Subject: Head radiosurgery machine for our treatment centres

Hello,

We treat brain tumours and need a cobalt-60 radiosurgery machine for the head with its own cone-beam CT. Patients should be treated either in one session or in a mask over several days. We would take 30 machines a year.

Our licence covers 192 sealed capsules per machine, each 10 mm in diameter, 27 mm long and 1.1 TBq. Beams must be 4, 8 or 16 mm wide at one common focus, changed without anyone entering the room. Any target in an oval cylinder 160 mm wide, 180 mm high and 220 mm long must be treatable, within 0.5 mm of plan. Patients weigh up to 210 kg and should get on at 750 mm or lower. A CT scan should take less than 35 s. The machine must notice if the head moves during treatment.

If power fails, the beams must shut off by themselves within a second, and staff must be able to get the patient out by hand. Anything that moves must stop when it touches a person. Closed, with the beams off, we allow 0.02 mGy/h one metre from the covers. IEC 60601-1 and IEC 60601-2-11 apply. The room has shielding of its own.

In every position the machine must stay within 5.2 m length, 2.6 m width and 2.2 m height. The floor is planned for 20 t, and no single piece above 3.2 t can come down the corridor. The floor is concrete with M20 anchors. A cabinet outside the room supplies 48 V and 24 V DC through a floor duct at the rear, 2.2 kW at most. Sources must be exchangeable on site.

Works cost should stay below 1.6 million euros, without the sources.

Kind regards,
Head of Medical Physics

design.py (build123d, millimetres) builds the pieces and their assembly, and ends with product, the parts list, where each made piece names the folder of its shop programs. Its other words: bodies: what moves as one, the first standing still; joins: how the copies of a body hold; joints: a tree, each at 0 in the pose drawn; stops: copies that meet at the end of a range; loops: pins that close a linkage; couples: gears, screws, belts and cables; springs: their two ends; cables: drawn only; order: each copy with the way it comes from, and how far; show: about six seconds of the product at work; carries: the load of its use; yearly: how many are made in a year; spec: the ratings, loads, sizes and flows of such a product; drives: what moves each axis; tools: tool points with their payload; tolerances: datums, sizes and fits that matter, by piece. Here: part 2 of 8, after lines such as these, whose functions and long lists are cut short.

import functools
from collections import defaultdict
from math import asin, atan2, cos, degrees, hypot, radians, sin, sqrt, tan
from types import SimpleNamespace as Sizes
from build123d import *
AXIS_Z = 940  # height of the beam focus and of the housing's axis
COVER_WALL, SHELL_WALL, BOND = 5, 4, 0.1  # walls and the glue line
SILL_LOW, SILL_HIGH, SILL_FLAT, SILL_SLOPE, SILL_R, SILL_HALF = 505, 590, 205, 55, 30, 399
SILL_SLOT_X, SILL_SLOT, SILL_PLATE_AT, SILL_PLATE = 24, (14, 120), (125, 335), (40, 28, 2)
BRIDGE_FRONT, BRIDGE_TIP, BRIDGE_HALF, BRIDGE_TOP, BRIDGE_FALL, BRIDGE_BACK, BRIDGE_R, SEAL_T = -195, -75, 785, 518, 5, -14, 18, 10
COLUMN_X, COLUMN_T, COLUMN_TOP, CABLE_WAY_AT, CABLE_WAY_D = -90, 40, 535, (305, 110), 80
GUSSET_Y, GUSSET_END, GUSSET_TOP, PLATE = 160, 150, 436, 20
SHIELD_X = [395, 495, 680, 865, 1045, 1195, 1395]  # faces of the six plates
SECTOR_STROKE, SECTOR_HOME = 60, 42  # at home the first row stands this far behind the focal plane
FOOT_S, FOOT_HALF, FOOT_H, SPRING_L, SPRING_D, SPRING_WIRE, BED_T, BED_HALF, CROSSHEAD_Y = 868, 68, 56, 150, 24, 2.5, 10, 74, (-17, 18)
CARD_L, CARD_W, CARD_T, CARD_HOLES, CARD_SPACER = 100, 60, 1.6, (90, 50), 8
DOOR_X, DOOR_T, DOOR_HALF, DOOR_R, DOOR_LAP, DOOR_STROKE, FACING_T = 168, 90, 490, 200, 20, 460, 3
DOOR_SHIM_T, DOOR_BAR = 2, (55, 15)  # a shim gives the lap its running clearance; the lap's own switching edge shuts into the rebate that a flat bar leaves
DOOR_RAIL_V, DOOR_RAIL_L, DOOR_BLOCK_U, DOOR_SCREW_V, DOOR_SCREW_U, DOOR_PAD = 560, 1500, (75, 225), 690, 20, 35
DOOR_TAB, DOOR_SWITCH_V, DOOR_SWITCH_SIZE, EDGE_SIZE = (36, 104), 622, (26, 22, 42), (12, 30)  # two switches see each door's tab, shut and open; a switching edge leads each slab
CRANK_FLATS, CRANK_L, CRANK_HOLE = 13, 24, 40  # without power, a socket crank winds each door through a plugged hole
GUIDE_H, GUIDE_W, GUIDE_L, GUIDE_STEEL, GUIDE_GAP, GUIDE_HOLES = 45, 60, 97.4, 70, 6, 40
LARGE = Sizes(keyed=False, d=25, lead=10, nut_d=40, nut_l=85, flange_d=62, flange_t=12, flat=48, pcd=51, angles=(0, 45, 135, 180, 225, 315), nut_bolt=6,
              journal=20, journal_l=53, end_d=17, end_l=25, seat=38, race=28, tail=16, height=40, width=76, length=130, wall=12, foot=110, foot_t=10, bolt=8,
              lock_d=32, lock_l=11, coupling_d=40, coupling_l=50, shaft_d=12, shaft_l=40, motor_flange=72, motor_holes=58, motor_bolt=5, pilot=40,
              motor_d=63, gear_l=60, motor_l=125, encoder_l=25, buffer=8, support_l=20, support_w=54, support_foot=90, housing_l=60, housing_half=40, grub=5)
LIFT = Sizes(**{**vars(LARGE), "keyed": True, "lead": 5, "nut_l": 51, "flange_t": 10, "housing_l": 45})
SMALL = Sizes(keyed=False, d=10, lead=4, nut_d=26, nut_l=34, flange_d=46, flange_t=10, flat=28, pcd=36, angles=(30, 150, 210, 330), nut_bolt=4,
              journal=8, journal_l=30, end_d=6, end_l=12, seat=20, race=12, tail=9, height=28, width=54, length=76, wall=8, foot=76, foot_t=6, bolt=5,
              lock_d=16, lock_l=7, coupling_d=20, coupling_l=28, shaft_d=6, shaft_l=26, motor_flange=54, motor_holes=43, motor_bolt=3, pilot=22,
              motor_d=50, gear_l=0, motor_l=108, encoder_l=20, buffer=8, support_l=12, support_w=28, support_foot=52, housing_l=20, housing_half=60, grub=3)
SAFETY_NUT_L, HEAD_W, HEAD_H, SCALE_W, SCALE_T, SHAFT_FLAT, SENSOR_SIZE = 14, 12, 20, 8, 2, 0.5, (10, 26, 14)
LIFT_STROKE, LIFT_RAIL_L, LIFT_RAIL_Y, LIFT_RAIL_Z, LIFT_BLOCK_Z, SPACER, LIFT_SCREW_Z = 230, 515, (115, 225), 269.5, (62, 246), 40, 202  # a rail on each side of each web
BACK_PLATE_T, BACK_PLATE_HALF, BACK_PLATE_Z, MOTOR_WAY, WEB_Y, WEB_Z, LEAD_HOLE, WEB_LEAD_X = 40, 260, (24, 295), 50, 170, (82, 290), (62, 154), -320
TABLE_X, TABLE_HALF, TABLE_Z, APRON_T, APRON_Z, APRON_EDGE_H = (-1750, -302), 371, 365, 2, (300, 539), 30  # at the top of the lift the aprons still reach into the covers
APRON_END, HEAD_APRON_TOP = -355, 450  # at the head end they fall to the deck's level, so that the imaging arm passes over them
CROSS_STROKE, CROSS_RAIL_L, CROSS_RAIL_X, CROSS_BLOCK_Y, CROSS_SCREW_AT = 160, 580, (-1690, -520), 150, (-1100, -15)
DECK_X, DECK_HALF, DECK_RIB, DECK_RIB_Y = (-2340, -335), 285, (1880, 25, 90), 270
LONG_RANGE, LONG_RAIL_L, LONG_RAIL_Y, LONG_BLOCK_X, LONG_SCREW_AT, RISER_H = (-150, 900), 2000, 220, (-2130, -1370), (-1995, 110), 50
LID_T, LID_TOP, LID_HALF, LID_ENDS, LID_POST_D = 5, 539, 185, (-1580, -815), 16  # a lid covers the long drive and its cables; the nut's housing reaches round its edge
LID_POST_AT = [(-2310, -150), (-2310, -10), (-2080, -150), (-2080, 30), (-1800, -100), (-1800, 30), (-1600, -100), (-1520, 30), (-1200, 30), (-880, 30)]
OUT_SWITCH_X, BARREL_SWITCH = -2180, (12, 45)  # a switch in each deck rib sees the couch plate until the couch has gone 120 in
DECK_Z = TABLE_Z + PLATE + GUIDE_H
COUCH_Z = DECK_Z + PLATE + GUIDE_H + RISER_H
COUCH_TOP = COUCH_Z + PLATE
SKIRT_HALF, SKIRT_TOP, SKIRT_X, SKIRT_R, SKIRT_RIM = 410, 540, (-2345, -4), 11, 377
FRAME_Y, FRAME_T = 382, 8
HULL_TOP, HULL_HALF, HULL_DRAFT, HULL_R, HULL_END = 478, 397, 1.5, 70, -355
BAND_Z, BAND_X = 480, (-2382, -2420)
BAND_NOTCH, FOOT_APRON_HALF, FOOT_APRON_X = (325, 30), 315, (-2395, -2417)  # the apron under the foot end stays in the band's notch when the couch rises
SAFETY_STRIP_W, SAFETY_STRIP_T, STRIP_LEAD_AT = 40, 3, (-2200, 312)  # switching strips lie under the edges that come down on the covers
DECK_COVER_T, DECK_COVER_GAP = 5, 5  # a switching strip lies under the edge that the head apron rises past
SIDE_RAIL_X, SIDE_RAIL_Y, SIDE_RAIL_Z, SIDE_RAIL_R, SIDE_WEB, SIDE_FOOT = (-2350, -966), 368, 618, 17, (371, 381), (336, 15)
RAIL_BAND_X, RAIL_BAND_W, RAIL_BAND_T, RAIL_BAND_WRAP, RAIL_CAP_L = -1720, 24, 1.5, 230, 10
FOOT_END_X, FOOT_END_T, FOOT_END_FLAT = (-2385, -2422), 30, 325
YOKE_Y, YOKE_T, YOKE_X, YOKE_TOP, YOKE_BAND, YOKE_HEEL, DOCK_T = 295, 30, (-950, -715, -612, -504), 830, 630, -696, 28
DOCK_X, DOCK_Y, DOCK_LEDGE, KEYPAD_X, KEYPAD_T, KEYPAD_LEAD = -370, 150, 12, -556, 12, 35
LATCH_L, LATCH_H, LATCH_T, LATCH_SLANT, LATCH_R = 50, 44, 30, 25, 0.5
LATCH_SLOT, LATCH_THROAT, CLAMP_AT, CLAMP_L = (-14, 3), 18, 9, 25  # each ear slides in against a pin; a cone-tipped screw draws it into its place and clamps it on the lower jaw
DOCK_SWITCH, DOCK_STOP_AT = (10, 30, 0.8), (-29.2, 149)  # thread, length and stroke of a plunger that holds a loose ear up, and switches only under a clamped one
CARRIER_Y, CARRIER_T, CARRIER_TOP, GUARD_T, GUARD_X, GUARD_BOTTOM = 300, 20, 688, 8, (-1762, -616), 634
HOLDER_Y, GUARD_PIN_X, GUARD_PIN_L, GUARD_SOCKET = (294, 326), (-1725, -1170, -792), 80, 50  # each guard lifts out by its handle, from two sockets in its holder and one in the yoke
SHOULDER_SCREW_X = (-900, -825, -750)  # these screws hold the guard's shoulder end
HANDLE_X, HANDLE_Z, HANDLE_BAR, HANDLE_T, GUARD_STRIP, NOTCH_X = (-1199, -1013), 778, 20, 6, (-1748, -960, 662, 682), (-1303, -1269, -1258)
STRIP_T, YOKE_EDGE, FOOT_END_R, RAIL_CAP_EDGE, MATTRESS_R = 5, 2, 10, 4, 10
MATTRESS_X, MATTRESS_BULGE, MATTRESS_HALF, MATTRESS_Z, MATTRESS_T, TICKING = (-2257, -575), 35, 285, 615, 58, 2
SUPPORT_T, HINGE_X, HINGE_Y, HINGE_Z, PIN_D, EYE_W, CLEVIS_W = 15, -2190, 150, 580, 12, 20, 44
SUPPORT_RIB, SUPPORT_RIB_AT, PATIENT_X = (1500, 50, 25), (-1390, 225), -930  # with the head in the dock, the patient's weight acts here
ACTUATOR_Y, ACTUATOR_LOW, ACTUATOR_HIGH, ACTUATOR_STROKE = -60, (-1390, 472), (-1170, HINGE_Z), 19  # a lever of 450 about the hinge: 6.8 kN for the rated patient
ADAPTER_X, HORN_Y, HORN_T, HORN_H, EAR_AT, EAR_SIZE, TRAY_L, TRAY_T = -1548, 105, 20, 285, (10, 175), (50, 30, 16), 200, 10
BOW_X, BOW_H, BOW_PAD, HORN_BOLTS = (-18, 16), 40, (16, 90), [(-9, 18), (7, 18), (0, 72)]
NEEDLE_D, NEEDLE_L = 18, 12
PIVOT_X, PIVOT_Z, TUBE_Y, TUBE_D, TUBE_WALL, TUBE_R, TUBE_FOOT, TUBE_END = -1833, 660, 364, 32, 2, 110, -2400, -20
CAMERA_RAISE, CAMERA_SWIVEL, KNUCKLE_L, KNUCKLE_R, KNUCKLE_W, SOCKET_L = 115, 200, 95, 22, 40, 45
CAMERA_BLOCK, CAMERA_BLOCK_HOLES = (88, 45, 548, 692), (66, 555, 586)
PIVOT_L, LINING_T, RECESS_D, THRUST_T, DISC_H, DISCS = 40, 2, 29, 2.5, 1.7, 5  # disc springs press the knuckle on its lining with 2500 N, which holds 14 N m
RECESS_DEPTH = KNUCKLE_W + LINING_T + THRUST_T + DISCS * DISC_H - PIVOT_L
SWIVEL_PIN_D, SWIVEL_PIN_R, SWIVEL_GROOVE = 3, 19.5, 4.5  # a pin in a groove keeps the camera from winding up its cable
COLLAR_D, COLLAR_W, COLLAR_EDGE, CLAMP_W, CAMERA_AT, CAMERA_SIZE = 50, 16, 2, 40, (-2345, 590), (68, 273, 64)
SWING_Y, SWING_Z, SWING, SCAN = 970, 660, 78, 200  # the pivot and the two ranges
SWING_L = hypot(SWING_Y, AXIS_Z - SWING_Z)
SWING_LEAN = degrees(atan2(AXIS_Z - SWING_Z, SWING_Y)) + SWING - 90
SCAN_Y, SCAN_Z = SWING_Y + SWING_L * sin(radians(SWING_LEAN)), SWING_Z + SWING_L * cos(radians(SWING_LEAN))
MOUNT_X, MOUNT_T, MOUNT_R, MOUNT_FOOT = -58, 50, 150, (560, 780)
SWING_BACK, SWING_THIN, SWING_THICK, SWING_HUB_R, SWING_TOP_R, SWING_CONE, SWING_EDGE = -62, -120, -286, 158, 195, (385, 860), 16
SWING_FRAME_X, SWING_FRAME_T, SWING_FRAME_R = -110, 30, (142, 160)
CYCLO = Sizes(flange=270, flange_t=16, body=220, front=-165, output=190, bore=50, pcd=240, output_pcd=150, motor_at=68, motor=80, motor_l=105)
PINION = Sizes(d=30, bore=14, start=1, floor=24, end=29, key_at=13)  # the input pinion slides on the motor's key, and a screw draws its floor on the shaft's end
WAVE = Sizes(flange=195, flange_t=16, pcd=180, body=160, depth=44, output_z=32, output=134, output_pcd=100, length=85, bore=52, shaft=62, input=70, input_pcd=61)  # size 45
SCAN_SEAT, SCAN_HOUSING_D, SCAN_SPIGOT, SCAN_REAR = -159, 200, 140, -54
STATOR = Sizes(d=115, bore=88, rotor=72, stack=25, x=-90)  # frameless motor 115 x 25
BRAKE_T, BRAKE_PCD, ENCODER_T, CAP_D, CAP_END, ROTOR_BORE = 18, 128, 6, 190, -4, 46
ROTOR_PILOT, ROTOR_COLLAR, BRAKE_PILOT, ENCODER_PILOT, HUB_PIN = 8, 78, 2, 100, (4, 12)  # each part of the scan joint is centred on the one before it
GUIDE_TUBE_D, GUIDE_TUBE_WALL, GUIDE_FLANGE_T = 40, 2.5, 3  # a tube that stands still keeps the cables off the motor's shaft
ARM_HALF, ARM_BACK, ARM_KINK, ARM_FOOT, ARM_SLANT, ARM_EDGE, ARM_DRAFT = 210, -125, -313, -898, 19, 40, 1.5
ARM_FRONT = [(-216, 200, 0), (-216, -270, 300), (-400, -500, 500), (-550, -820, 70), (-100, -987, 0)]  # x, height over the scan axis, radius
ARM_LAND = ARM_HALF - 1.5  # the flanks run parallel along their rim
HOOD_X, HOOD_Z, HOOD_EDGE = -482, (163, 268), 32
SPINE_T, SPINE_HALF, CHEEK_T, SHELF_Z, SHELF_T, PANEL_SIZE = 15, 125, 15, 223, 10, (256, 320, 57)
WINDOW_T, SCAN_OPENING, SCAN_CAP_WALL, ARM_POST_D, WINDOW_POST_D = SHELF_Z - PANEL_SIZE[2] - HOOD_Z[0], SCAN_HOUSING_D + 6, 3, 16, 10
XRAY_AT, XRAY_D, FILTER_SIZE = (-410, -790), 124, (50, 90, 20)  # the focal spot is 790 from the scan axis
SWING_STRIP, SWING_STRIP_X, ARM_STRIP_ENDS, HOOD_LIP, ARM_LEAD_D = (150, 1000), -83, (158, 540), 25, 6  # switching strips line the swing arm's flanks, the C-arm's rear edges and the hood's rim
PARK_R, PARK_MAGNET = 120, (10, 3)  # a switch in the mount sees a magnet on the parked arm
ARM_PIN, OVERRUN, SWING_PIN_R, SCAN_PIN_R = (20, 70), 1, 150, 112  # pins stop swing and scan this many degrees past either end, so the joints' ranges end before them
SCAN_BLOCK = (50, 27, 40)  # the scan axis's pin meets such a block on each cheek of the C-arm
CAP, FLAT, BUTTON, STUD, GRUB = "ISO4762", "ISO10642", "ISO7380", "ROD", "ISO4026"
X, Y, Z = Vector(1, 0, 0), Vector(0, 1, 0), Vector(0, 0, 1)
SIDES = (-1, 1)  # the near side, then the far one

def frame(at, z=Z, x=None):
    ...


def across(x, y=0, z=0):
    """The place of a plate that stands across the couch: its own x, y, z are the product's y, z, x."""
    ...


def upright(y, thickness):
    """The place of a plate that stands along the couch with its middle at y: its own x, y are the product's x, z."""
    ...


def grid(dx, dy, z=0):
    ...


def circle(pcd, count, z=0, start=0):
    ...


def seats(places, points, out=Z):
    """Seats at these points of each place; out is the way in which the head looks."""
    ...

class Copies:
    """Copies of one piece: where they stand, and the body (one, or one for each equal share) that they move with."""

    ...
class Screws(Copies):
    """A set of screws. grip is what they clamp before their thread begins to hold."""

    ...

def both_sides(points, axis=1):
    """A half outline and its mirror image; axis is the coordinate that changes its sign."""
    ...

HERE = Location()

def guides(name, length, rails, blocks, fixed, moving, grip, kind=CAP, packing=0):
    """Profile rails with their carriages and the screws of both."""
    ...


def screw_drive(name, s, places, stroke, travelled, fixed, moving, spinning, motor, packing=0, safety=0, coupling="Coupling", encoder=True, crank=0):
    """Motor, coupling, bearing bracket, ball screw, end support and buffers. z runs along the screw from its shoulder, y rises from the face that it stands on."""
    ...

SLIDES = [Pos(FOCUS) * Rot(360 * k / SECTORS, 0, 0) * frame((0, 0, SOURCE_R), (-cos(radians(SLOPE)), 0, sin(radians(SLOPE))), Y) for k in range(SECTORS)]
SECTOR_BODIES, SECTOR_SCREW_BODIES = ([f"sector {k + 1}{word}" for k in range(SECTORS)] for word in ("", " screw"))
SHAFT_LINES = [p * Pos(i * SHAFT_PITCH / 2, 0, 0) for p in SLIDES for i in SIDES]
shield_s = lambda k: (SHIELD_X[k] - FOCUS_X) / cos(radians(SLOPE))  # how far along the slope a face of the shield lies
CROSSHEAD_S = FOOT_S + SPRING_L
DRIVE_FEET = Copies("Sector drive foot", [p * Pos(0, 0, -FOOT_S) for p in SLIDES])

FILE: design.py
DRIVE_FOOT_SCREWS = Screws(CAP, 8, 55, FOOT_S - shield_s(6), seats(DRIVE_FEET.places, [(i * 16, 0, 0) for i in SIDES], -Z))
SPRINGS = Copies("Return spring", [p * Pos(0, 0, -CROSSHEAD_S) for p in SHAFT_LINES])
SECTOR_DRIVE = screw_drive("Sector", SMALL, [p * Pos(0, 0, -CROSSHEAD_S - SMALL.housing_l - SMALL.flange_t - SMALL.buffer) for p in SLIDES], SECTOR_STROKE, 0,
                           "frame", SECTOR_BODIES, SECTOR_SCREW_BODIES, "Sector motor")
ROD_SCREWS = Screws(CAP, 8, 35, SMALL.housing_l, [p * frame((0, 0, -CROSSHEAD_S - SMALL.housing_l), -Z) for p in SHAFT_LINES], SECTOR_BODIES)
PULL_KNOBS = Copies("Star knob", seats(SECTOR_DRIVE.housings, [(28, CROSSHEAD_Y[1], SMALL.housing_l / 2)], Y), SECTOR_BODIES)  # a sector that sticks is pulled home by hand
BEDS = Copies("Sector drive bed", [p * frame((0, -SMALL.height, 0), -Y, X) for p in SECTOR_DRIVE.places])
BED_L = SMALL.buffer + SMALL.flange_t + SMALL.housing_l + SPRING_L + 30
BED_SCREWS = Screws(CAP, 6, 20, BED_T, seats(BEDS.places, [(x, BED_L - 15, BED_T) for x in (-60, 0, 60)]))
SENSORS = Copies("Home sensor", [p * frame((-SMALL.housing_half - 2 - SENSOR_SIZE[0] / 2, -SMALL.height, 20), Y, -X) for p in SECTOR_DRIVE.places])
SENSOR_SCREWS = Screws(CAP, 3, 20, SENSOR_SIZE[2], seats(SENSORS.places, [(0, i * 9, SENSOR_SIZE[2]) for i in SIDES]))
CARDS = Copies("Servo card", [p * Pos(0, 45, BED_T + CARD_SPACER) * Rot(0, 0, 90) for p in BEDS.places])
CARD_SPACERS = Copies("Card spacer", seats(CARDS.places, grid(*CARD_HOLES, -CARD_SPACER)))
CARD_SCREWS = Screws(CAP, 3, 16, CARD_SPACER + CARD_T, seats(CARDS.places, grid(*CARD_HOLES, CARD_T)))

# ---- Doors: the near one is the far one turned half round the axis
DOOR_BODIES, DOOR_SCREW_BODIES = ["far door", "near door"], ["far door screw", "near door screw"]
door_at = lambda x: [across(x, 0, AXIS_Z) * Rot(0, 0, turn) for turn in (0, 180)]
DOOR_SLABS = Copies("Door slab", door_at(DOOR_X), DOOR_BODIES)
DOOR_BACKS = [Copies(name, place, body) for name, place, body in zip(("Far door back", "Near door back"), door_at(DOOR_X + DOOR_T + DOOR_SHIM_T), DOOR_BODIES)]
DOOR_SHIMS = Copies("Door shim", door_at(DOOR_X + DOOR_T), DOOR_BODIES)
DOOR_EDGES = Copies("Door edge", door_at(DOOR_X), DOOR_BODIES)
LAP_EDGE = Copies("Door edge", DOOR_BACKS[0].at * Pos(-DOOR_LAP - EDGE_SIZE[0], 0, DOOR_T - EDGE_SIZE[1]), DOOR_BODIES[0])
REBATE_BAR = Copies("Door rebate bar", DOOR_BACKS[1].at * frame((1 + DOOR_LAP + DOOR_BAR[1], 0, DOOR_BAR[0] / 2), -X, Y), DOOR_BODIES[1])
REBATE_BAR_SCREWS = Screws(FLAT, 8, 30, DOOR_BAR[1], seats(REBATE_BAR.places, [(v, 0, DOOR_BAR[1]) for v in (-440, 0, 440)]), DOOR_BODIES[1])
DOOR_FACINGS = Copies("Door facing", door_at(DOOR_X - FACING_T), DOOR_BODIES)
DOOR_STRIPS = Copies("Door strip", door_at(DOOR_X - FACING_T), DOOR_BODIES)
DOOR_SLAB_SCREWS = Screws(FLAT, 12, 120, DOOR_T + DOOR_SHIM_T, seats(door_at(DOOR_X + 2 * DOOR_T + DOOR_SHIM_T), both_sides([(110, 120, 0), (110, 380, 0), (380, 220, 0)])), DOOR_BODIES)
DOOR_GUIDES = guides("Door", DOOR_RAIL_L, [frame((SHIELD_X[0], 0, AXIS_Z + i * DOOR_RAIL_V), -X, Y) for i in SIDES],
                     [p * frame((u, i * DOOR_RAIL_V, 0), -Z, X) for p in door_at(SHIELD_X[0]) for i in SIDES for u in DOOR_BLOCK_U], "frame", DOOR_BODIES, DOOR_T)
DOOR_DRIVE = screw_drive("Door", LARGE, [p * frame((DOOR_SCREW_U, DOOR_SCREW_V, -DOOR_PAD - LARGE.height), X, -Y) for p in door_at(SHIELD_X[0])], DOOR_STROKE, 0,
                         "frame", DOOR_BODIES, DOOR_SCREW_BODIES, "Gear motor", packing=DOOR_PAD, coupling="Slip clutch", encoder=False, crank=CRANK_L)
BRACKET_PADS = Copies("Bracket pad", [p * Pos(0, -LARGE.height, 0) for p in DOOR_DRIVE.places])
SUPPORT_PADS = Copies("Support pad", [p * Pos(0, -LARGE.height, 0) for p in DOOR_DRIVE.support.places])
DOOR_HOUSING_SCREWS = Screws(CAP, 8, 100, 2 * LARGE.housing_half, seats(DOOR_DRIVE.housings, [(-LARGE.housing_half, 33, z) for z in (15, 45)], -X), DOOR_BODIES)
DOOR_SWITCHES = Copies("Door switch", [p * frame((u, DOOR_SWITCH_V, 0), -Z, X) for p in door_at(SHIELD_X[0]) for u in (DOOR_TAB[0] + 2, DOOR_TAB[1] + DOOR_STROKE - 2)])
DOOR_SWITCH_SCREWS = Screws(CAP, 4, 16, 6, seats(DOOR_SWITCHES.places, [(i * (DOOR_SWITCH_SIZE[0] / 2 + 8), 0, 6) for i in SIDES]))

# ---- Couch lift
LIFT_FACE = COLUMN_X - SPACER - GUIDE_H
RAIL_SPACERS = Copies("Rail spacer", [frame((COLUMN_X, i * y, LIFT_RAIL_Z), -X, Z) for i in SIDES for y in LIFT_RAIL_Y])
LIFT_GUIDES = guides("Lift", LIFT_RAIL_L, [p * Pos(0, 0, SPACER) for p in RAIL_SPACERS.places],
                     [frame((COLUMN_X - SPACER, i * y, z), -X, Z) for i in SIDES for y in LIFT_RAIL_Y for z in LIFT_BLOCK_Z], "frame", "lift", BACK_PLATE_T, packing=SPACER)
LIFT_DRIVE = screw_drive("Lift", LIFT, [frame((COLUMN_X - LARGE.height, 0, LIFT_SCREW_Z), Z, Y)], LIFT_STROKE, 0, "frame", "lift", "lift screw", "Lift motor", safety=SAFETY_NUT_L, coupling="Keyed coupling")
BACK_PLATE = Copies("Lift back plate", across(LIFT_FACE - BACK_PLATE_T), "lift")
WEBS = Copies("Lift web", [upright(i * WEB_Y, PLATE) for i in SIDES], "lift")
TABLE = Copies("Lift table", Pos(0, 0, TABLE_Z), "lift")
TABLE_SCREWS = Screws(CAP, 10, 40, PLATE, [Pos(x, i * WEB_Y, TABLE_Z + PLATE) for i in SIDES for x in (-1620, -1260, -940, -660, -400)], "lift")
APRONS = Copies("Lift apron", [upright(i * (TABLE_HALF + APRON_T / 2), APRON_T) for i in SIDES], "lift")
APRON_SCREWS = Screws(BUTTON, 5, 12, APRON_T, [frame((x, i * (TABLE_HALF + APRON_T), TABLE_Z + PLATE / 2), i * Y) for i in SIDES for x in (-1620, -1250, -850, -420)], "lift")
APRON_EDGES = Copies("Apron safety edge", [Pos((TABLE_X[0] + APRON_END) / 2, i * TABLE_HALF, APRON_Z[1]) * Rot(0, 0, 90 - 90 * i) for i in SIDES], "lift")
HEAD_APRON = Copies("Head apron", across(TABLE_X[1]), "lift")
HEAD_APRON_SCREWS = Screws(BUTTON, 5, 12, APRON_T, seats(HEAD_APRON.places, [(y, TABLE_Z + PLATE / 2, APRON_T) for y in (-330, -110, 110, 330)]), "lift")
LIFT_HOUSING_H = COLUMN_X - LARGE.height - LIFT_FACE
LIFT_HOUSING_SCREWS = Screws(CAP, 8, 55, BACK_PLATE_T, seats(LIFT_DRIVE.housings, [(i * 28, LIFT_HOUSING_H + BACK_PLATE_T, z) for i in SIDES for z in (13, 33)], Y), "lift")
LIFT_DOWELS = Copies("Dowel 12x40", seats(LIFT_DRIVE.housings, [(i * 12, LIFT_HOUSING_H - 20, LIFT.housing_l / 2) for i in SIDES], Y), "lift")  # the couch hangs on dowels, and the screws only clamp
bracket_pins = lambda drive: seats(drive.places, [(i * (LARGE.foot + LARGE.width) / 4, LARGE.foot_t - LARGE.height - 30, -LARGE.length / 2) for i in SIDES], Y)
BRACKET_DOWELS = Copies("Dowel 10x30", bracket_pins(LIFT_DRIVE))

# ---- Cross slide
CROSS_GUIDES = guides("Cross", CROSS_RAIL_L, [frame((x, 0, TABLE_Z + PLATE), Z, Y) for x in CROSS_RAIL_X],
                      [frame((x, i * CROSS_BLOCK_Y, TABLE_Z + PLATE), Z, Y) for x in CROSS_RAIL_X for i in SIDES], "lift", "cross", PLATE, FLAT)
CROSS_DRIVE = screw_drive("Cross", LARGE, [frame((*CROSS_SCREW_AT, TABLE_Z - LARGE.height), Y, X)], CROSS_STROKE, CROSS_STROKE / 2, "lift", "cross", "cross screw", "Cross motor")
DECK = Copies("Deck", Pos(0, 0, DECK_Z), "cross")
DECK_RIBS = Copies("Deck rib", [Pos(sum(DECK_X) / 2, i * DECK_RIB_Y, DECK_Z + PLATE) for i in SIDES], "cross")
DECK_RIB_SCREWS = Screws(FLAT, 10, 40, PLATE, seats(DECK_RIBS.places, [(160 * (k - 5.5), 0, -PLATE) for k in range(12)], -Z), "cross")
DECK_SAFETY = Copies("Deck safety strip", Pos(DECK_X[0] + SAFETY_STRIP_W / 2, 0, DECK_Z - SAFETY_STRIP_T), "cross")
CROSS_HOUSING_H = DECK_Z - TABLE_Z + LARGE.height
CROSS_HOUSING_SCREWS = Screws(FLAT, 8, 35, PLATE, seats(CROSS_DRIVE.housings, [(i * 26, -CROSS_HOUSING_H - PLATE, z) for i in SIDES for z in (14, 46)], -Y), "cross")

# ---- Long slide
LONG_GUIDES = guides("Long", LONG_RAIL_L, [Pos(DECK_X[1] - LONG_RAIL_L / 2, i * LONG_RAIL_Y, DECK_Z + PLATE) for i in SIDES],
                     [Pos(x, i * LONG_RAIL_Y, DECK_Z + PLATE) for i in SIDES for x in LONG_BLOCK_X], "cross", "couch", RISER_H + PLATE)
LONG_DRIVE = screw_drive("Long", LARGE, [frame((*LONG_SCREW_AT, DECK_Z + PLATE + LARGE.height), X, Y)], LONG_RANGE[1] - LONG_RANGE[0], -LONG_RANGE[0], "cross", "couch", "long screw", "Long motor")
RISERS = Copies("Riser", [p * Pos(0, 0, GUIDE_H) for p in LONG_GUIDES.carriage.places], "couch")
COUCH = Copies("Couch plate", Pos(0, 0, COUCH_Z), "couch")
LONG_HOUSING_H = COUCH_Z - DECK_Z - PLATE - LARGE.height
NUT_ARM_L = LONG_RAIL_Y - LONG_SCREW_AT[1]
LONG_HOUSING_SCREWS = Screws(CAP, 8, 35, PLATE, seats(LONG_DRIVE.housings, [(NUT_ARM_L + u, LONG_HOUSING_H + PLATE, LARGE.housing_l / 2 + v) for u, v, _ in grid(GUIDE_HOLES, GUIDE_HOLES)], Y), "couch")
LONG_DOWELS = Copies("Dowel 12x40", seats(LONG_DRIVE.housings, [(NUT_ARM_L, LONG_HOUSING_H - 20, LARGE.housing_l / 2 + i * 18) for i in SIDES], Y), "couch")
LID = Copies("Drive lid", Pos(0, 0, LID_TOP - LID_T), "cross")
LID_POST_L = LID_TOP - LID_T - DECK_Z - PLATE
LID_POSTS = Copies("Lid post", [Pos(x, y, DECK_Z + PLATE) for x, y in LID_POST_AT], "cross")
LID_STUDS = Screws(STUD, 6, 20, 10, seats(LID_POSTS.places, [(0, 0, 10)]), "cross")
LID_SCREWS = Screws(FLAT, 6, 20, LID_T, seats(LID_POSTS.places, [(0, 0, LID_POST_L + LID_T)]), "cross")

OUT_SWITCHES = Copies("Couch position switch", [Pos(OUT_SWITCH_X, i * DECK_RIB_Y, DECK_Z + PLATE + DECK_RIB[2] - BARREL_SWITCH[1]) for i in SIDES], "cross")

# ---- Couch top
pair = lambda name, places, body: [Copies(f"{side} {name}", place, body) for side, place in zip(("Near", "Far"), places)]
SIDE_RAILS = pair("side rail", [HERE, HERE], "couch")
SIDE_RAIL_SCREWS = Screws(CAP, 6, 25, SIDE_FOOT[1], [Pos(x, i * (SIDE_FOOT[0] + 8), COUCH_TOP + SIDE_FOOT[1]) for i in SIDES for x in (-2240, -1960, -1620, -1320, -1020)], "couch")
RAIL_CAPS = Copies("Rail cap", [frame((SIDE_RAIL_X[1], i * SIDE_RAIL_Y, SIDE_RAIL_Z), X, Y) for i in SIDES], "couch")
RAIL_CAP_SCREWS = Screws(FLAT, 8, 25, RAIL_CAP_L, seats(RAIL_CAPS.places, [(0, 0, RAIL_CAP_L)]), "couch")
RAIL_BANDS = Copies("Rail band", [frame((RAIL_BAND_X, i * SIDE_RAIL_Y, SIDE_RAIL_Z), i * X, Y * i) * Pos(0, 0, -RAIL_BAND_W / 2) for i in SIDES], "couch")
RAIL_ENDS = Copies("Rail end plate", [across(SIDE_RAIL_X[1], i * sum(SIDE_WEB) / 2, COUCH_Z) for i in SIDES], "couch")
SIDE_SAFETY = pair("side safety strip", [Pos(0, 0, COUCH_Z - SAFETY_STRIP_T)] * 2, "couch")
FOOT_SAFETY = Copies("Foot safety strip", Pos(0, 0, COUCH_Z - SAFETY_STRIP_T), "couch")
FOOT_END = Copies("Foot end", Pos(0, 0, COUCH_Z), "couch")
FOOT_END_SCREWS, FOOT_END_UPPER_SCREWS = (Screws(BUTTON, 8, 50, SIDE_RAIL_X[0] - FOOT_END_X[0], [frame((FOOT_END_X[0], i * y, z), -X) for i in SIDES], "couch")
                                          for y, z in ((350, COUCH_Z + PLATE / 2), (SIDE_RAIL_Y - 4, SIDE_RAIL_Z - 3)))
YOKES = Copies("Yoke cheek", [upright(i * (YOKE_Y + YOKE_T / 2), YOKE_T) for i in SIDES], "couch")
YOKE_SCREWS = Screws(FLAT, 10, 40, PLATE, [frame((x, i * (YOKE_Y + YOKE_T / 2), COUCH_Z), -Z) for i in SIDES for x in (-920, -835, -750)], "couch")
DOCK_ARMS = pair("dock arm", [Pos(0, 0, YOKE_TOP)] * 2, "couch")
DOCK_ARM_SCREWS = Screws(FLAT, 8, 45, DOCK_T, [Pos(x, i * (YOKE_Y + YOKE_T / 2), YOKE_TOP + DOCK_T) for i in SIDES for x in (KEYPAD_X - 20, KEYPAD_X + 20)], "couch")
LATCHES = Copies("Dock latch", [frame((DOCK_X, i * (DOCK_Y - DOCK_LEDGE), YOKE_TOP + DOCK_T + LATCH_H / 2), i * Y, -i * X) for i in SIDES], "couch")
LATCH_SCREWS = Screws(FLAT, 6, 40, DOCK_T, seats(LATCHES.places, [(i * 16, -LATCH_H / 2 - DOCK_T, LATCH_THROAT + 8) for i in SIDES], -Y), "couch")
DOCK_CLAMPS = Copies("Dock clamp screw", seats(LATCHES.places, [(0, LATCH_SLOT[1], CLAMP_AT)], Y), "couch")
DOCK_SWITCHES = Copies("Dock switch", seats(LATCHES.places, [(0, LATCH_SLOT[0], CLAMP_AT)], Y), "couch")
DOCK_STOPS = Copies("Stop pin", [Pos(DOCK_X + DOCK_STOP_AT[0], i * DOCK_STOP_AT[1], YOKE_TOP + DOCK_T - 13) for i in SIDES], "couch")
KEYPADS = Copies("Couch keypad", [frame((KEYPAD_X, i * (YOKE_Y + YOKE_T), YOKE_TOP + DOCK_T / 2), i * Y, -i * X) for i in SIDES], "couch")
KEYPAD_SCREWS = Screws(FLAT, 4, 20, KEYPAD_T, seats(KEYPADS.places, [(i * 38, 0, KEYPAD_T) for i in SIDES]), "couch")

# ---- Side guards
GUARD_BODIES, GUARD_Y, CARRIER_MIDDLE = ["near guard", "far guard"], CARRIER_Y + CARRIER_T + GUARD_T, CARRIER_Y + CARRIER_T / 2
HOLDERS = Copies("Guard holder", [Pos(0, i * sum(HOLDER_Y) / 2, COUCH_TOP) for i in SIDES], "couch")
HOLDER_SCREWS = Screws(FLAT, 8, 45, PLATE, seats(HOLDERS.places, [(x, 0, -PLATE) for x in (-1690, -1520, -1350, -1215, -1115, -1000)], -Z), "couch")
CARRIERS = Copies("Guard carrier", [upright(i * CARRIER_MIDDLE, CARRIER_T) for i in SIDES], GUARD_BODIES)
GUARD_PINS = Copies("Guard pin", [Pos(x, i * CARRIER_MIDDLE, YOKE_BAND - GUARD_SOCKET) for i in SIDES for x in GUARD_PIN_X], GUARD_BODIES)
GUARDS = Copies("Side guard", [upright(i * (GUARD_Y - GUARD_T / 2), GUARD_T) for i in SIDES], GUARD_BODIES)
GUARD_STRIPS = Copies("Guard strip", [upright(i * (GUARD_Y + STRIP_T / 2), STRIP_T) for i in SIDES], GUARD_BODIES)
GUARD_SCREWS = Screws(BUTTON, 5, 30, GUARD_T + STRIP_T, [frame((x, i * (GUARD_Y + STRIP_T), sum(GUARD_STRIP[2:]) / 2), i * Y) for i in SIDES for x in (-1680, -1350, -1020)], GUARD_BODIES)
SHOULDER_SCREWS = Screws(BUTTON, 6, 25, GUARD_T, [frame((x, i * GUARD_Y, sum(GUARD_STRIP[2:]) / 2), i * Y) for i in SIDES for x in SHOULDER_SCREW_X], GUARD_BODIES)
GUARD_BRACKETS = Copies("Guard bracket", [upright(i * (GUARD_Y + STRIP_T / 2), STRIP_T) for i in SIDES], GUARD_BODIES)
BRACKET_SCREWS = Screws(BUTTON, 5, 30, GUARD_T + STRIP_T, [frame((x, i * (GUARD_Y + STRIP_T), CARRIER_TOP + 8), i * Y) for i in SIDES for x in (HANDLE_X[0] + 25, HANDLE_X[1] - 25)], GUARD_BODIES)
HANDLES = Copies("Guard handle", [upright(i * y, HANDLE_T) for i in SIDES for y in (GUARD_Y + HANDLE_T / 2, GUARD_Y - GUARD_T - HANDLE_T / 2)], GUARD_BODIES)

# ---- Mattress: hinged at the foot, raised by an actuator
SUPPORT_Z = MATTRESS_Z - SUPPORT_T
HINGES = [frame((HINGE_X, i * HINGE_Y, HINGE_Z), -Y, X) for i in SIDES]
LOW_PIN, HIGH_PIN = (Vector(x, ACTUATOR_Y, z) for x, z in (ACTUATOR_LOW, ACTUATOR_HIGH))
ACTUATOR_L = (HIGH_PIN - LOW_PIN).length
HINGE_BLOCKS = Copies("Hinge block", [p * Pos(0, 0, -EYE_W / 2) for p in HINGES], "couch")
HINGE_SCREWS = Screws(CAP, 6, 25, 10, seats(HINGES, [(i * 38, COUCH_TOP + 10 - HINGE_Z, 0) for i in SIDES], Y), "couch")
HINGE_CUPS = Copies("Hinge bearing cup", [p * Pos(0, 0, -NEEDLE_L / 2) for p in HINGES], "couch")
HINGE_NEEDLES = Copies("Hinge bearing needles", [p * Pos(0, 0, 1.1) for p in HINGE_CUPS.places], "couch")
CLEVISES = Copies("Support clevis", [Pos(p) for p in (HINGES[0].position, HINGES[1].position, HIGH_PIN)], "mattress")
CLEVIS_SCREWS = Screws(FLAT, 5, 25, SUPPORT_T, seats(CLEVISES.places, grid(34, CLEVIS_W - 12, MATTRESS_Z - HINGE_Z)), "mattress")
LOW_CLEVIS = Copies("Actuator clevis", Pos(LOW_PIN), "couch")
LOW_CLEVIS_SCREWS = Screws(CAP, 6, 35, PLATE, seats(LOW_CLEVIS.places, grid(34, CLEVIS_W - 12, COUCH_TOP - LOW_PIN.Z)), "couch")
PINS = Copies("Dowel 12x40", [p * frame((0, 20, 0), -Y) for p in CLEVISES.places], "mattress")
LOW_DOWEL = Copies("Dowel 12x40", LOW_CLEVIS.at * frame((0, 20, 0), -Y), "couch")
ACTUATOR = Copies("Mattress actuator", frame(LOW_PIN, HIGH_PIN - LOW_PIN, Y), "actuator")
ACTUATOR_ROD = Copies("Mattress actuator rod", ACTUATOR.at, "actuator rod")
SUPPORT = Copies("Mattress support", Pos(0, 0, SUPPORT_Z), "mattress")
SUPPORT_RIBS = Copies("Support rib", [Pos(SUPPORT_RIB_AT[0], i * SUPPORT_RIB_AT[1], SUPPORT_Z - SUPPORT_RIB[2]) for i in SIDES], "mattress")
SUPPORT_RIB_SCREWS = Screws(FLAT, 6, 30, SUPPORT_T, seats(SUPPORT_RIBS.places, [(205 * (k - 3.5), 0, SUPPORT_RIB[2] + SUPPORT_T) for k in range(8)]), "mattress")
FOAM = Copies("Mattress core", Pos(0, 0, MATTRESS_Z), "mattress")
MATTRESS = Copies("Mattress cover", Pos(0, 0, MATTRESS_Z), "mattress")
PIPING = Copies("Mattress piping", MATTRESS.at, "mattress")
ADAPTER = Copies("Mask adapter", Pos(ADAPTER_X, 0, MATTRESS_Z + MATTRESS_T + TICKING), "mattress")
HORNS = Copies("Adapter horn", [ADAPTER.at * upright(i * (HORN_Y + HORN_T / 2), HORN_T) for i in SIDES], "mattress")
HORN_INSERTS = Copies("Horn insert", [ADAPTER.at * frame((x, i * HORN_Y, z), i * Y) for i in SIDES for x, z in HORN_BOLTS], "mattress")
HORN_SCREWS = Screws(BUTTON, 5, 30, HORN_T, seats(HORN_INSERTS.places, [(0, 0, HORN_T)]), "mattress")
EARS = Copies("Adapter ear", [ADAPTER.at * Pos(EAR_AT[0], i * (HORN_Y + HORN_T), EAR_AT[1]) * Rot(0, 0, 90 - 90 * i) for i in SIDES], "mattress")
EAR_SCREWS = Screws(BUTTON, 6, 30, HORN_T, seats(EARS.places, [(i * 7, -HORN_T, 0) for i in SIDES], -Y), "mattress")
MARKER_POINTS = [(x, i * (HORN_Y + HORN_T), z) for i in SIDES for x, z in ((6, 135), (-8, 240))]
MARKERS = Copies("Marker", [ADAPTER.at * frame(p, Y * (1 if p[1] > 0 else -1)) for p in MARKER_POINTS], "mattress")

# ---- Camera arm
CAMERA_PIVOT = frame((PIVOT_X, TUBE_Y, PIVOT_Z), -Y, X)
CAMERA_MOUNT = Copies("Camera block", frame((PIVOT_X, SIDE_WEB[1] + CAMERA_BLOCK[1], 0), -Y, X), "couch")
CAMERA_MOUNT_POINTS = [(PIVOT_X + i * CAMERA_BLOCK_HOLES[0] / 2, z) for i in SIDES for z in CAMERA_BLOCK_HOLES[1:]]
CAMERA_MOUNT_SCREWS = Screws(FLAT, 6, 55, CAMERA_BLOCK[1], [frame((x, SIDE_WEB[1] + CAMERA_BLOCK[1], z), Y) for x, z in CAMERA_MOUNT_POINTS], "couch")
PIVOT_SCREW = Copies("Pivot screw", CAMERA_PIVOT * Pos(0, 0, -KNUCKLE_W / 2 - LINING_T), "couch")
LINING = Copies("Friction washer", PIVOT_SCREW.at, "couch")
THRUST_WASHER = Copies("Thrust washer", CAMERA_PIVOT * Pos(0, 0, KNUCKLE_W / 2 - RECESS_DEPTH), "couch")
DISC_SPRINGS = Copies("Disc spring", [THRUST_WASHER.at * Pos(0, 0, THRUST_T + (k + k % 2) * DISC_H) * Rot(180 * (k % 2), 0, 0) for k in range(DISCS)], "couch")
STOP_PIN = Copies("Stop pin", CAMERA_PIVOT * Rot(0, 0, -CAMERA_RAISE) * Pos(-22, KNUCKLE_R + 4, -KNUCKLE_W / 2 - 22), "couch")
KNUCKLE = Copies("Camera knuckle", CAMERA_PIVOT * Pos(0, 0, -KNUCKLE_W / 2), "camera arm")
TUBE_START = Vector(PIVOT_X - KNUCKLE_L + SOCKET_L, TUBE_Y, PIVOT_Z)
CAMERA_TUBE = Copies("Camera tube", Pos(TUBE_START), "camera arm")
CLAMP_Y = TUBE_END + CLAMP_W
COLLARS = Copies("Tube collar", [frame((TUBE_FOOT + TUBE_R + 30, TUBE_Y, PIVOT_Z), X), frame((TUBE_FOOT, CLAMP_Y + 0.2, PIVOT_Z), Y, X)], "camera arm")
SWIVEL_PIN = Copies("Swivel stop pin", COLLARS.places[1] * Pos(SWIVEL_PIN_R, 0, -4), "camera arm")
TUBE_PLUG = Copies("Tube plug", frame((TUBE_FOOT, TUBE_END - 0.2, PIVOT_Z), -Y), "camera arm")
CAMERA_CLAMP = Copies("Camera clamp", frame((TUBE_FOOT, CLAMP_Y, PIVOT_Z), -Y, X), "camera")
THUMB_SCREW = Copies("Thumb screw", CAMERA_CLAMP.at * frame((0, TUBE_D / 2, CLAMP_W / 2), Y), "camera")
CAMERA = Copies("Tracking camera", Pos(CAMERA_AT[0], 0, CAMERA_AT[1]), "camera")
CAMERA_SCREWS = Screws(CAP, 4, 16, 10, seats(CAMERA.places, [(0, CLAMP_Y - y, CAMERA_SIZE[2] / 2 + 10) for y in (10, 30)]), "camera")

# ---- Swing arm: z is the product's x, y points from the pivot to the scan axis
SWING_AT = across(0, SWING_Y, SWING_Z) * Rot(0, 0, -SWING_LEAN)
SCAN_AT = SWING_AT * Pos(0, SWING_L, 0)
SWING_FRAME_BACK = SWING_FRAME_X + SWING_FRAME_T
CYCLO_OUTPUT = Copies("Swing reducer output", SWING_AT)
CYCLO_CASE = Copies("Swing reducer case", SWING_AT, "swing arm")
SWING_MOTOR_AT = SWING_AT * Rot(0, 0, -90) * Pos(CYCLO.motor_at, 0, CYCLO.front)
CYCLO_PINION = Copies("Swing reducer pinion", SWING_MOTOR_AT, "swing rotor")
SWING_MOTOR = Copies("Swing motor", SWING_MOTOR_AT, "swing arm")
SWING_SHAFT = Copies("Swing motor shaft", SWING_MOTOR_AT, "swing rotor")
PINION_SCREW = Screws(FLAT, 5, 16, PINION.end - PINION.floor, SWING_MOTOR_AT * Pos(0, 0, PINION.end), "swing rotor")
SWING_MOTOR_SCREWS = Screws(CAP, 5, 20, 8, seats([SWING_MOTOR_AT], grid(CYCLO.motor - 16, CYCLO.motor - 16, -8), -Z), "swing arm")
CYCLO_OUTPUT_SCREWS = Screws(FLAT, 12, 70, MOUNT_T, seats([SWING_AT], circle(CYCLO.output_pcd, 8, MOUNT_X + MOUNT_T)))
CYCLO_CASE_SCREWS = Screws(CAP, 10, 45, SWING_FRAME_T, seats([SWING_AT], circle(CYCLO.pcd, 12, SWING_FRAME_X, 15), -Z), "swing arm")
SWING_FRAME = Copies("Swing frame", SWING_AT * Pos(0, 0, SWING_FRAME_X), "swing arm")
SCAN_HOUSING = Copies("Scan housing", SCAN_AT * Pos(0, 0, SCAN_SEAT), "swing arm")
SCAN_HOUSING_SCREWS = Screws(CAP, 8, 45, SWING_FRAME_T, seats([SCAN_AT], circle(WAVE.pcd, 6, SWING_FRAME_BACK)), "swing arm")
WAVE_AT = SCAN_AT * frame((0, 0, SCAN_SEAT), -Z, X)
WAVE_CASE = Copies("Scan reducer case", WAVE_AT, "swing arm")
WAVE_OUTPUT = Copies("Scan reducer output", frame(WAVE_AT.position, -X, Y), "c-arm")
WAVE_INPUT = Copies("Scan reducer input", WAVE_AT, "scan rotor")
WAVE_SCREWS = Screws(CAP, 6, 30, WAVE.flange_t, seats([WAVE_AT], circle(WAVE.pcd, 18, WAVE.flange_t, 10)), "swing arm")
ROTOR_X = SCAN_SEAT + WAVE.length - WAVE.output_z
ROTOR_END = SCAN_REAR + BRAKE_T + ENCODER_T
ROTOR_SHAFT = Copies("Scan rotor shaft", SCAN_AT * Pos(0, 0, ROTOR_X), "scan rotor")
ROTOR_SCREWS = Screws(CAP, 4, 85, ROTOR_END - ROTOR_X, seats([SCAN_AT], circle(WAVE.input_pcd, 6, ROTOR_END)), "scan rotor")
SCAN_STATOR = Copies("Scan stator", SCAN_AT * Pos(0, 0, STATOR.x), "swing arm")
SCAN_ROTOR = Copies("Scan rotor", SCAN_AT * Pos(0, 0, STATOR.x), "scan rotor")
BRAKE = Copies("Scan brake", SCAN_AT * Pos(0, 0, SCAN_REAR), "swing arm")
BRAKE_HUB = Copies("Scan brake hub", SCAN_AT * Pos(0, 0, SCAN_REAR), "scan rotor")
ENCODER = Copies("Scan encoder", SCAN_AT * Pos(0, 0, SCAN_REAR + BRAKE_T), "swing arm")
ENCODER_RING = Copies("Scan encoder ring", SCAN_AT * Pos(0, 0, SCAN_REAR + BRAKE_T), "scan rotor")
HUB_KEY = Copies("Brake hub pin", BRAKE_HUB.at * Rot(0, 0, 30) * frame((STATOR.rotor / 2 + 4 - HUB_PIN[1], 0, BRAKE_T / 2), X), "scan rotor")
GUIDE_TUBE = Copies("Cable guide tube", SCAN_AT * Pos(0, 0, ROTOR_END), "swing arm")
BRAKE_SCREWS = Screws(CAP, 4, 35, BRAKE_T + ENCODER_T + GUIDE_FLANGE_T, seats(GUIDE_TUBE.places, circle(BRAKE_PCD, 4, GUIDE_FLANGE_T, 45)), "swing arm")
SWING_SHELL = Copies("Swing arm shell", SWING_AT, "swing arm")
SWING_COVER = Copies("Swing arm back", SWING_AT * Pos(0, 0, SWING_BACK - SHELL_WALL), "swing arm")
SCAN_CAP = Copies("Scan cap", SCAN_AT * Pos(0, 0, SWING_BACK), "swing arm")
COVER_POINTS = [(i * 112, y) for i in SIDES for y in (170, 520, 870)]
COVER_SPACERS = Copies("Cover spacer", seats([SWING_AT], [(x, y, SWING_FRAME_BACK) for x, y in COVER_POINTS]), "swing arm")
SWING_COVER_SCREWS = Screws(FLAT, 5, 30, SWING_BACK - SWING_FRAME_BACK, seats([SWING_AT], [(x, y, SWING_BACK) for x, y in COVER_POINTS]), "swing arm")
SHELL_POINTS = [(i * 125, SWING_L + y) for i in SIDES for y in (-250, 50)]
SHELL_SPACERS = Copies("Shell spacer", seats([SWING_AT], [(x, y, SWING_THIN + SHELL_WALL) for x, y in SHELL_POINTS]), "swing arm")
SWING_SHELL_SCREWS = Screws(FLAT, 5, 20, SWING_FRAME_X - SWING_THIN, seats([SWING_AT], [(x, y, SWING_THIN) for x, y in SHELL_POINTS], -Z), "swing arm")
HUB_POINTS = [(i * 120, 0) for i in SIDES]
HUB_POSTS = Copies("Hub post", seats([SWING_AT], [(x, y, SWING_FRAME_X) for x, y in HUB_POINTS], -Z), "swing arm")
HUB_STUDS = Screws(STUD, 6, 20, 10, seats([SWING_AT], [(x, y, SWING_FRAME_X - 10) for x, y in HUB_POINTS], -Z), "swing arm")
HUB_SCREWS = Screws(FLAT, 5, 16, SHELL_WALL, seats([SWING_AT], [(x, y, SWING_THICK) for x, y in HUB_POINTS], -Z), "swing arm")
PARK_SWITCH = Copies("Park switch", SWING_AT * Pos(0, -PARK_R, MOUNT_X + 1))
PARK_TARGET = Copies("Park magnet", SWING_AT * Pos(0, -PARK_R, SWING_FRAME_BACK + CYCLO.flange_t), "swing arm")
SWING_PIN_TURN = SWING / 2 + OVERRUN + 2 * degrees(asin(ARM_PIN[0] / 2 / SWING_PIN_R))
SWING_STOP = Copies("Arm stop pin", SWING_AT * Rot(0, 0, SWING / 2) * Pos(0, SWING_PIN_R, SWING_FRAME_BACK + 1))
SWING_ENDS = Copies("Arm stop pin", [SWING_AT * Rot(0, 0, i * SWING_PIN_TURN) * Pos(0, SWING_PIN_R, SWING_BACK - ARM_PIN[1]) for i in SIDES], "swing arm")
SCAN_STOP = Copies("Arm stop pin", across(SWING_FRAME_BACK - ARM_PIN[1], SCAN_Y, SCAN_Z) * Rot(0, 0, SCAN / 2) * Pos(0, SCAN_PIN_R, 0), "swing arm")


def swing_flank(side, along, x, out=0):
    """A place on a flat flank of the swing arm's shell: z points outward, x toward the scan axis."""
    s, draft = (SWING_HUB_R - SWING_TOP_R) / SWING_L, tan(radians(ARM_DRAFT))
    normal = Vector(side * sqrt(1 - s * s), s, 0)
    run = Vector(-side * s, sqrt(1 - s * s), 0)
    return SWING_AT * frame(normal * (SWING_HUB_R + (x - SWING_BACK) * draft) + run * along + Z * x, normal - Z * draft, run) * Pos(0, 0, out)


SWING_STRIPS = Copies("Swing safety strip", [swing_flank(i, sum(SWING_STRIP) / 2, SWING_STRIP_X, BOND) for i in SIDES], "swing arm")
SWING_LEADS = [swing_flank(i, SWING_STRIP[1] - 200, SWING_FRAME_BACK + 7) for i in SIDES]

# ---- C-arm: the product's axes, from the scan axis
ARM_AT = Pos(0, SCAN_Y, SCAN_Z)
SPINE_X = SCAN_SEAT - WAVE.output_z - SPINE_T
CHEEK_Y, CHEEK_BACK = SPINE_HALF + CHEEK_T / 2, ARM_BACK - SHELL_WALL
SLANT = frame((ARM_BACK, 0, ARM_KINK), (cos(radians(ARM_SLANT)), 0, -sin(radians(ARM_SLANT))), Y)  # the lower back of the C-arm
KEEL_WAY = (Vector(ARM_FRONT[4][0], 0, ARM_FRONT[4][1]) - Vector(ARM_FRONT[3][0], 0, ARM_FRONT[3][1])).normalized()
KEEL = frame((ARM_FRONT[3][0], 0, ARM_FRONT[3][1]), Y.cross(KEEL_WAY), KEEL_WAY)  # its underside
SPINE = Copies("C-arm spine", ARM_AT * across(SPINE_X), "c-arm")
SPINE_SCREWS = Screws(FLAT, 8, 25, SPINE_T, seats(SPINE.places, [p for p in circle(WAVE.output_pcd, 12, 0, 15) if abs(p[0]) > 20], -Z), "c-arm")
CHEEKS = Copies("C-arm cheek", [ARM_AT * upright(i * CHEEK_Y, CHEEK_T) for i in SIDES], "c-arm")
CHEEK_SCREWS = Screws(CAP, 6, 30, CHEEK_T, [ARM_AT * frame((SPINE_X + SPINE_T / 2, i * (SPINE_HALF + CHEEK_T), z), i * Y) for i in SIDES for z in (-105, -35, 35, 105)], "c-arm")
SCAN_BLOCK_TOP = -SCAN_PIN_R * sin(radians(SCAN / 2 - 90 + OVERRUN)) - ARM_PIN[0] / 2
SCAN_BLOCKS = Copies("Scan stop block", [ARM_AT * Pos(CHEEK_BACK - 2 - SCAN_BLOCK[0] / 2, i * SPINE_HALF, SCAN_BLOCK_TOP) * Rot(0, 0, 90 - 90 * i) for i in SIDES], "c-arm")
SCAN_BLOCK_SCREWS = Screws(CAP, 10, 30, CHEEK_T, seats(SCAN_BLOCKS.places, [(i * 12, CHEEK_T, -SCAN_BLOCK[2] / 2) for i in SIDES], Y), "c-arm")
XRAY = Copies("X-ray tube", ARM_AT * Pos(XRAY_AT[0], 0, XRAY_AT[1]), "c-arm")
XRAY_SCREWS = Screws(CAP, 8, 30, CHEEK_T, [XRAY.at * frame((x, i * (SPINE_HALF + CHEEK_T), z), i * Y) for i in SIDES for x, z, _ in circle(80, 3, 0, 90)], "c-arm")
FILTER = Copies("Beam filter", XRAY.at * Pos(0, 0, XRAY_D / 2 + 8), "c-arm")
FILTER_SCREWS = Screws(CAP, 4, 30, FILTER_SIZE[2], seats(FILTER.places, [(0, i * 38, FILTER_SIZE[2]) for i in SIDES]), "c-arm")
SHELF = Copies("Detector shelf", ARM_AT * Pos(0, 0, SHELF_Z), "c-arm")
SHELF_SCREWS = Screws(CAP, 6, 25, SHELF_T, seats(SHELF.places, [(x, i * CHEEK_Y, SHELF_T) for i in SIDES for x in (-178, -148)]), "c-arm")
PANEL_MIDDLE = SPINE_X - 12 - PANEL_SIZE[0] / 2
PANEL = Copies("Flat panel", ARM_AT * Pos(PANEL_MIDDLE, 0, SHELF_Z - PANEL_SIZE[2]), "c-arm")
PANEL_SCREWS = Screws(CAP, 5, 20, SHELF_T, seats(PANEL.places, grid(190, 260, PANEL_SIZE[2] + SHELF_T)), "c-arm")
ARM_COVER = Copies("C-arm back", ARM_AT, "c-arm")
ARM_COVER_SCREWS = Screws(FLAT, 4, 12, SHELL_WALL, seats([ARM_AT], [(ARM_BACK, i * CHEEK_Y, z) for i in SIDES for z in (-230, 150)], X)
                          + seats([ARM_AT * SLANT], [(i * CHEEK_Y, -480, 0) for i in SIDES]), "c-arm")
ARM_SHELL = Copies("C-arm shell", ARM_AT, "c-arm")
ARM_SHELL_SCREWS = Screws(FLAT, 5, 16, SHELL_WALL, seats([ARM_AT * KEEL], [(150, i * CHEEK_Y, 0) for i in SIDES]), "c-arm")
TAB_T = SPINE_X - ARM_FRONT[0][0] - SHELL_WALL
SHELL_TAB = Copies("Shell tab", ARM_AT * across(SPINE_X - TAB_T), "c-arm")
SHELL_TAB_SCREWS = Screws(FLAT, 5, 16, TAB_T, seats(SHELL_TAB.places, [(i * CHEEK_Y, HOOD_Z[0] + 22, 0) for i in SIDES], -Z), "c-arm")
HOOD = Copies("Detector hood", ARM_AT, "c-arm")
HOOD_POST_L = HOOD_Z[1] - SHELL_WALL - SHELF_Z - SHELF_T
HOOD_POSTS = Copies("Hood post", seats(SHELF.places, [(x, i * 167, SHELF_T) for i in SIDES for x in (-420, -260)]), "c-arm")
HOOD_SCREWS = Screws(CAP, 5, 25, SHELF_T, seats(HOOD_POSTS.places, [(0, 0, -SHELF_T)], -Z), "c-arm")
WINDOW = Copies("Detector window", ARM_AT * Pos(0, 0, HOOD_Z[0]), "c-arm")
WINDOW_POSTS = Copies("Window post", seats(SHELF.places, [(x, i * 170, -PANEL_SIZE[2]) for i in SIDES for x in (-442, -236)]), "c-arm")
WINDOW_POST_SCREWS = Screws(CAP, 4, 20, SHELF_T, seats(WINDOW_POSTS.places, [(0, 0, PANEL_SIZE[2] + SHELF_T)]), "c-arm")
WINDOW_SCREWS = Screws(BUTTON, 4, 12, WINDOW_T, seats(WINDOW_POSTS.places, [(0, 0, -WINDOW_T)], -Z), "c-arm")
ARM_STRIPS = pair("C-arm safety strip", [ARM_AT] * 2, "c-arm")
HOOD_SAFETY = Copies("Hood safety edge", ARM_AT, "c-arm")
arm_flank = lambda x: min(ARM_LAND, ARM_HALF + (x - ARM_BACK) * tan(radians(ARM_DRAFT)))
LOW_LEAD = (SLANT * Pos(0, -300, -SAFETY_STRIP_W / 2)).position
ARM_LEADS = [frame((x, i * arm_flank(x), z), i * Y) for i, x, z in ((-1, ARM_BACK - 20, 120), (1, ARM_BACK - 20, 120), (1, LOW_LEAD.X, LOW_LEAD.Z))]  # holes for the strips' leads
HOOD_LEADS = [frame((ARM_BACK - 35, i * ARM_LAND, HOOD_Z[0] + 20), i * Y) for i in SIDES]

# ---- Couch covers
SKIRT_FRAMES = Copies("Skirt frame", [upright(i * (FRAME_Y + FRAME_T / 2), FRAME_T) for i in SIDES])
SKIRT_FRAME_SCREWS = Screws(CAP, 10, 30, FRAME_T, [frame((COLUMN_X + COLUMN_T / 2, i * (FRAME_Y + FRAME_T), z), i * Y) for i in SIDES for z in (160, 330, 500)])
FOOT_BAND = Copies("Foot band", Pos(0, 0, BAND_Z))
FOOT_BAND_SCREWS = Screws(BUTTON, 6, 20, FRAME_T, [frame((x, i * (FRAME_Y + FRAME_T), BAND_Z + 25), i * Y) for i in SIDES for x in (-2322, -2298)])
FOOT_APRON = Copies("Foot apron", Pos(0, 0, SKIRT_TOP - BAND_NOTCH[1]))
HULL = Copies("Couch hull", HERE)
HULL_SEATS = [frame((x, i * (HULL_HALF - 0.25), HULL_TOP - 14), i * Y) for i in SIDES for x in (-2200, -1600, -1000, -400)]
HULL_SCREWS = Screws(BUTTON, 5, 16, HULL_HALF - 0.25 - FRAME_Y - FRAME_T, HULL_SEATS)
HULL_WASHERS = Copies("Hull washer", [p * Pos(0, 0, -HULL_SCREWS.grip) for p in HULL_SEATS])
SKIRTS = pair("skirt", [HERE, HERE], "frame")
SKIRT_SCREWS = Screws(FLAT, 4, 16, COVER_WALL, [Pos(x, i * (FRAME_Y + FRAME_T / 2), SKIRT_TOP) for i in SIDES for x in (-2250, -1530, -810, -130)])
BRIDGES = pair("bridging cover", [HERE, HERE], "frame")
BRIDGE_SEAL = Copies("Bridge seal", across(BRIDGE_BACK))
DECK_COVER = Copies("Deck cover", Pos(0, 0, COLUMN_TOP))
DECK_COVER_FRONT = TABLE_X[1] + APRON_T + DECK_COVER_GAP
COVER_SAFETY = Copies("Cover safety strip", Pos(DECK_COVER_FRONT + SAFETY_STRIP_W / 2, 0, COLUMN_TOP - SAFETY_STRIP_T))
DECK_COVER_SCREWS = Screws(FLAT, 6, 20, DECK_COVER_T, seats(DECK_COVER.places, [(COLUMN_X + COLUMN_T / 2, i * y, DECK_COVER_T) for i in SIDES for y in (150, 330)]))
SILL = Copies("Sill", HERE)
SILL_SCREWS = Screws(FLAT, 5, 16, SHELL_WALL, [Pos(x, i * GUSSET_Y, SILL_LOW) for i in SIDES for x in (50, 130)])

SILL_PLATES = Copies("Sill plate", [Pos(SILL_PLATE_AT[0], i * SILL_PLATE_AT[1], SILL_HIGH) for i in SIDES])
SILL_PLATE_SCREWS = Screws(BUTTON, 4, 16, SILL_PLATE[2] + SHELL_WALL, seats(SILL_PLATES.places, [(0, 0, SILL_PLATE[2])]))
SILL_BLOCKS = Copies("Sill block", [frame((-20, i * SKIRT_RIM, COLUMN_TOP + DECK_COVER_T), Z, i * Y) for i in SIDES])
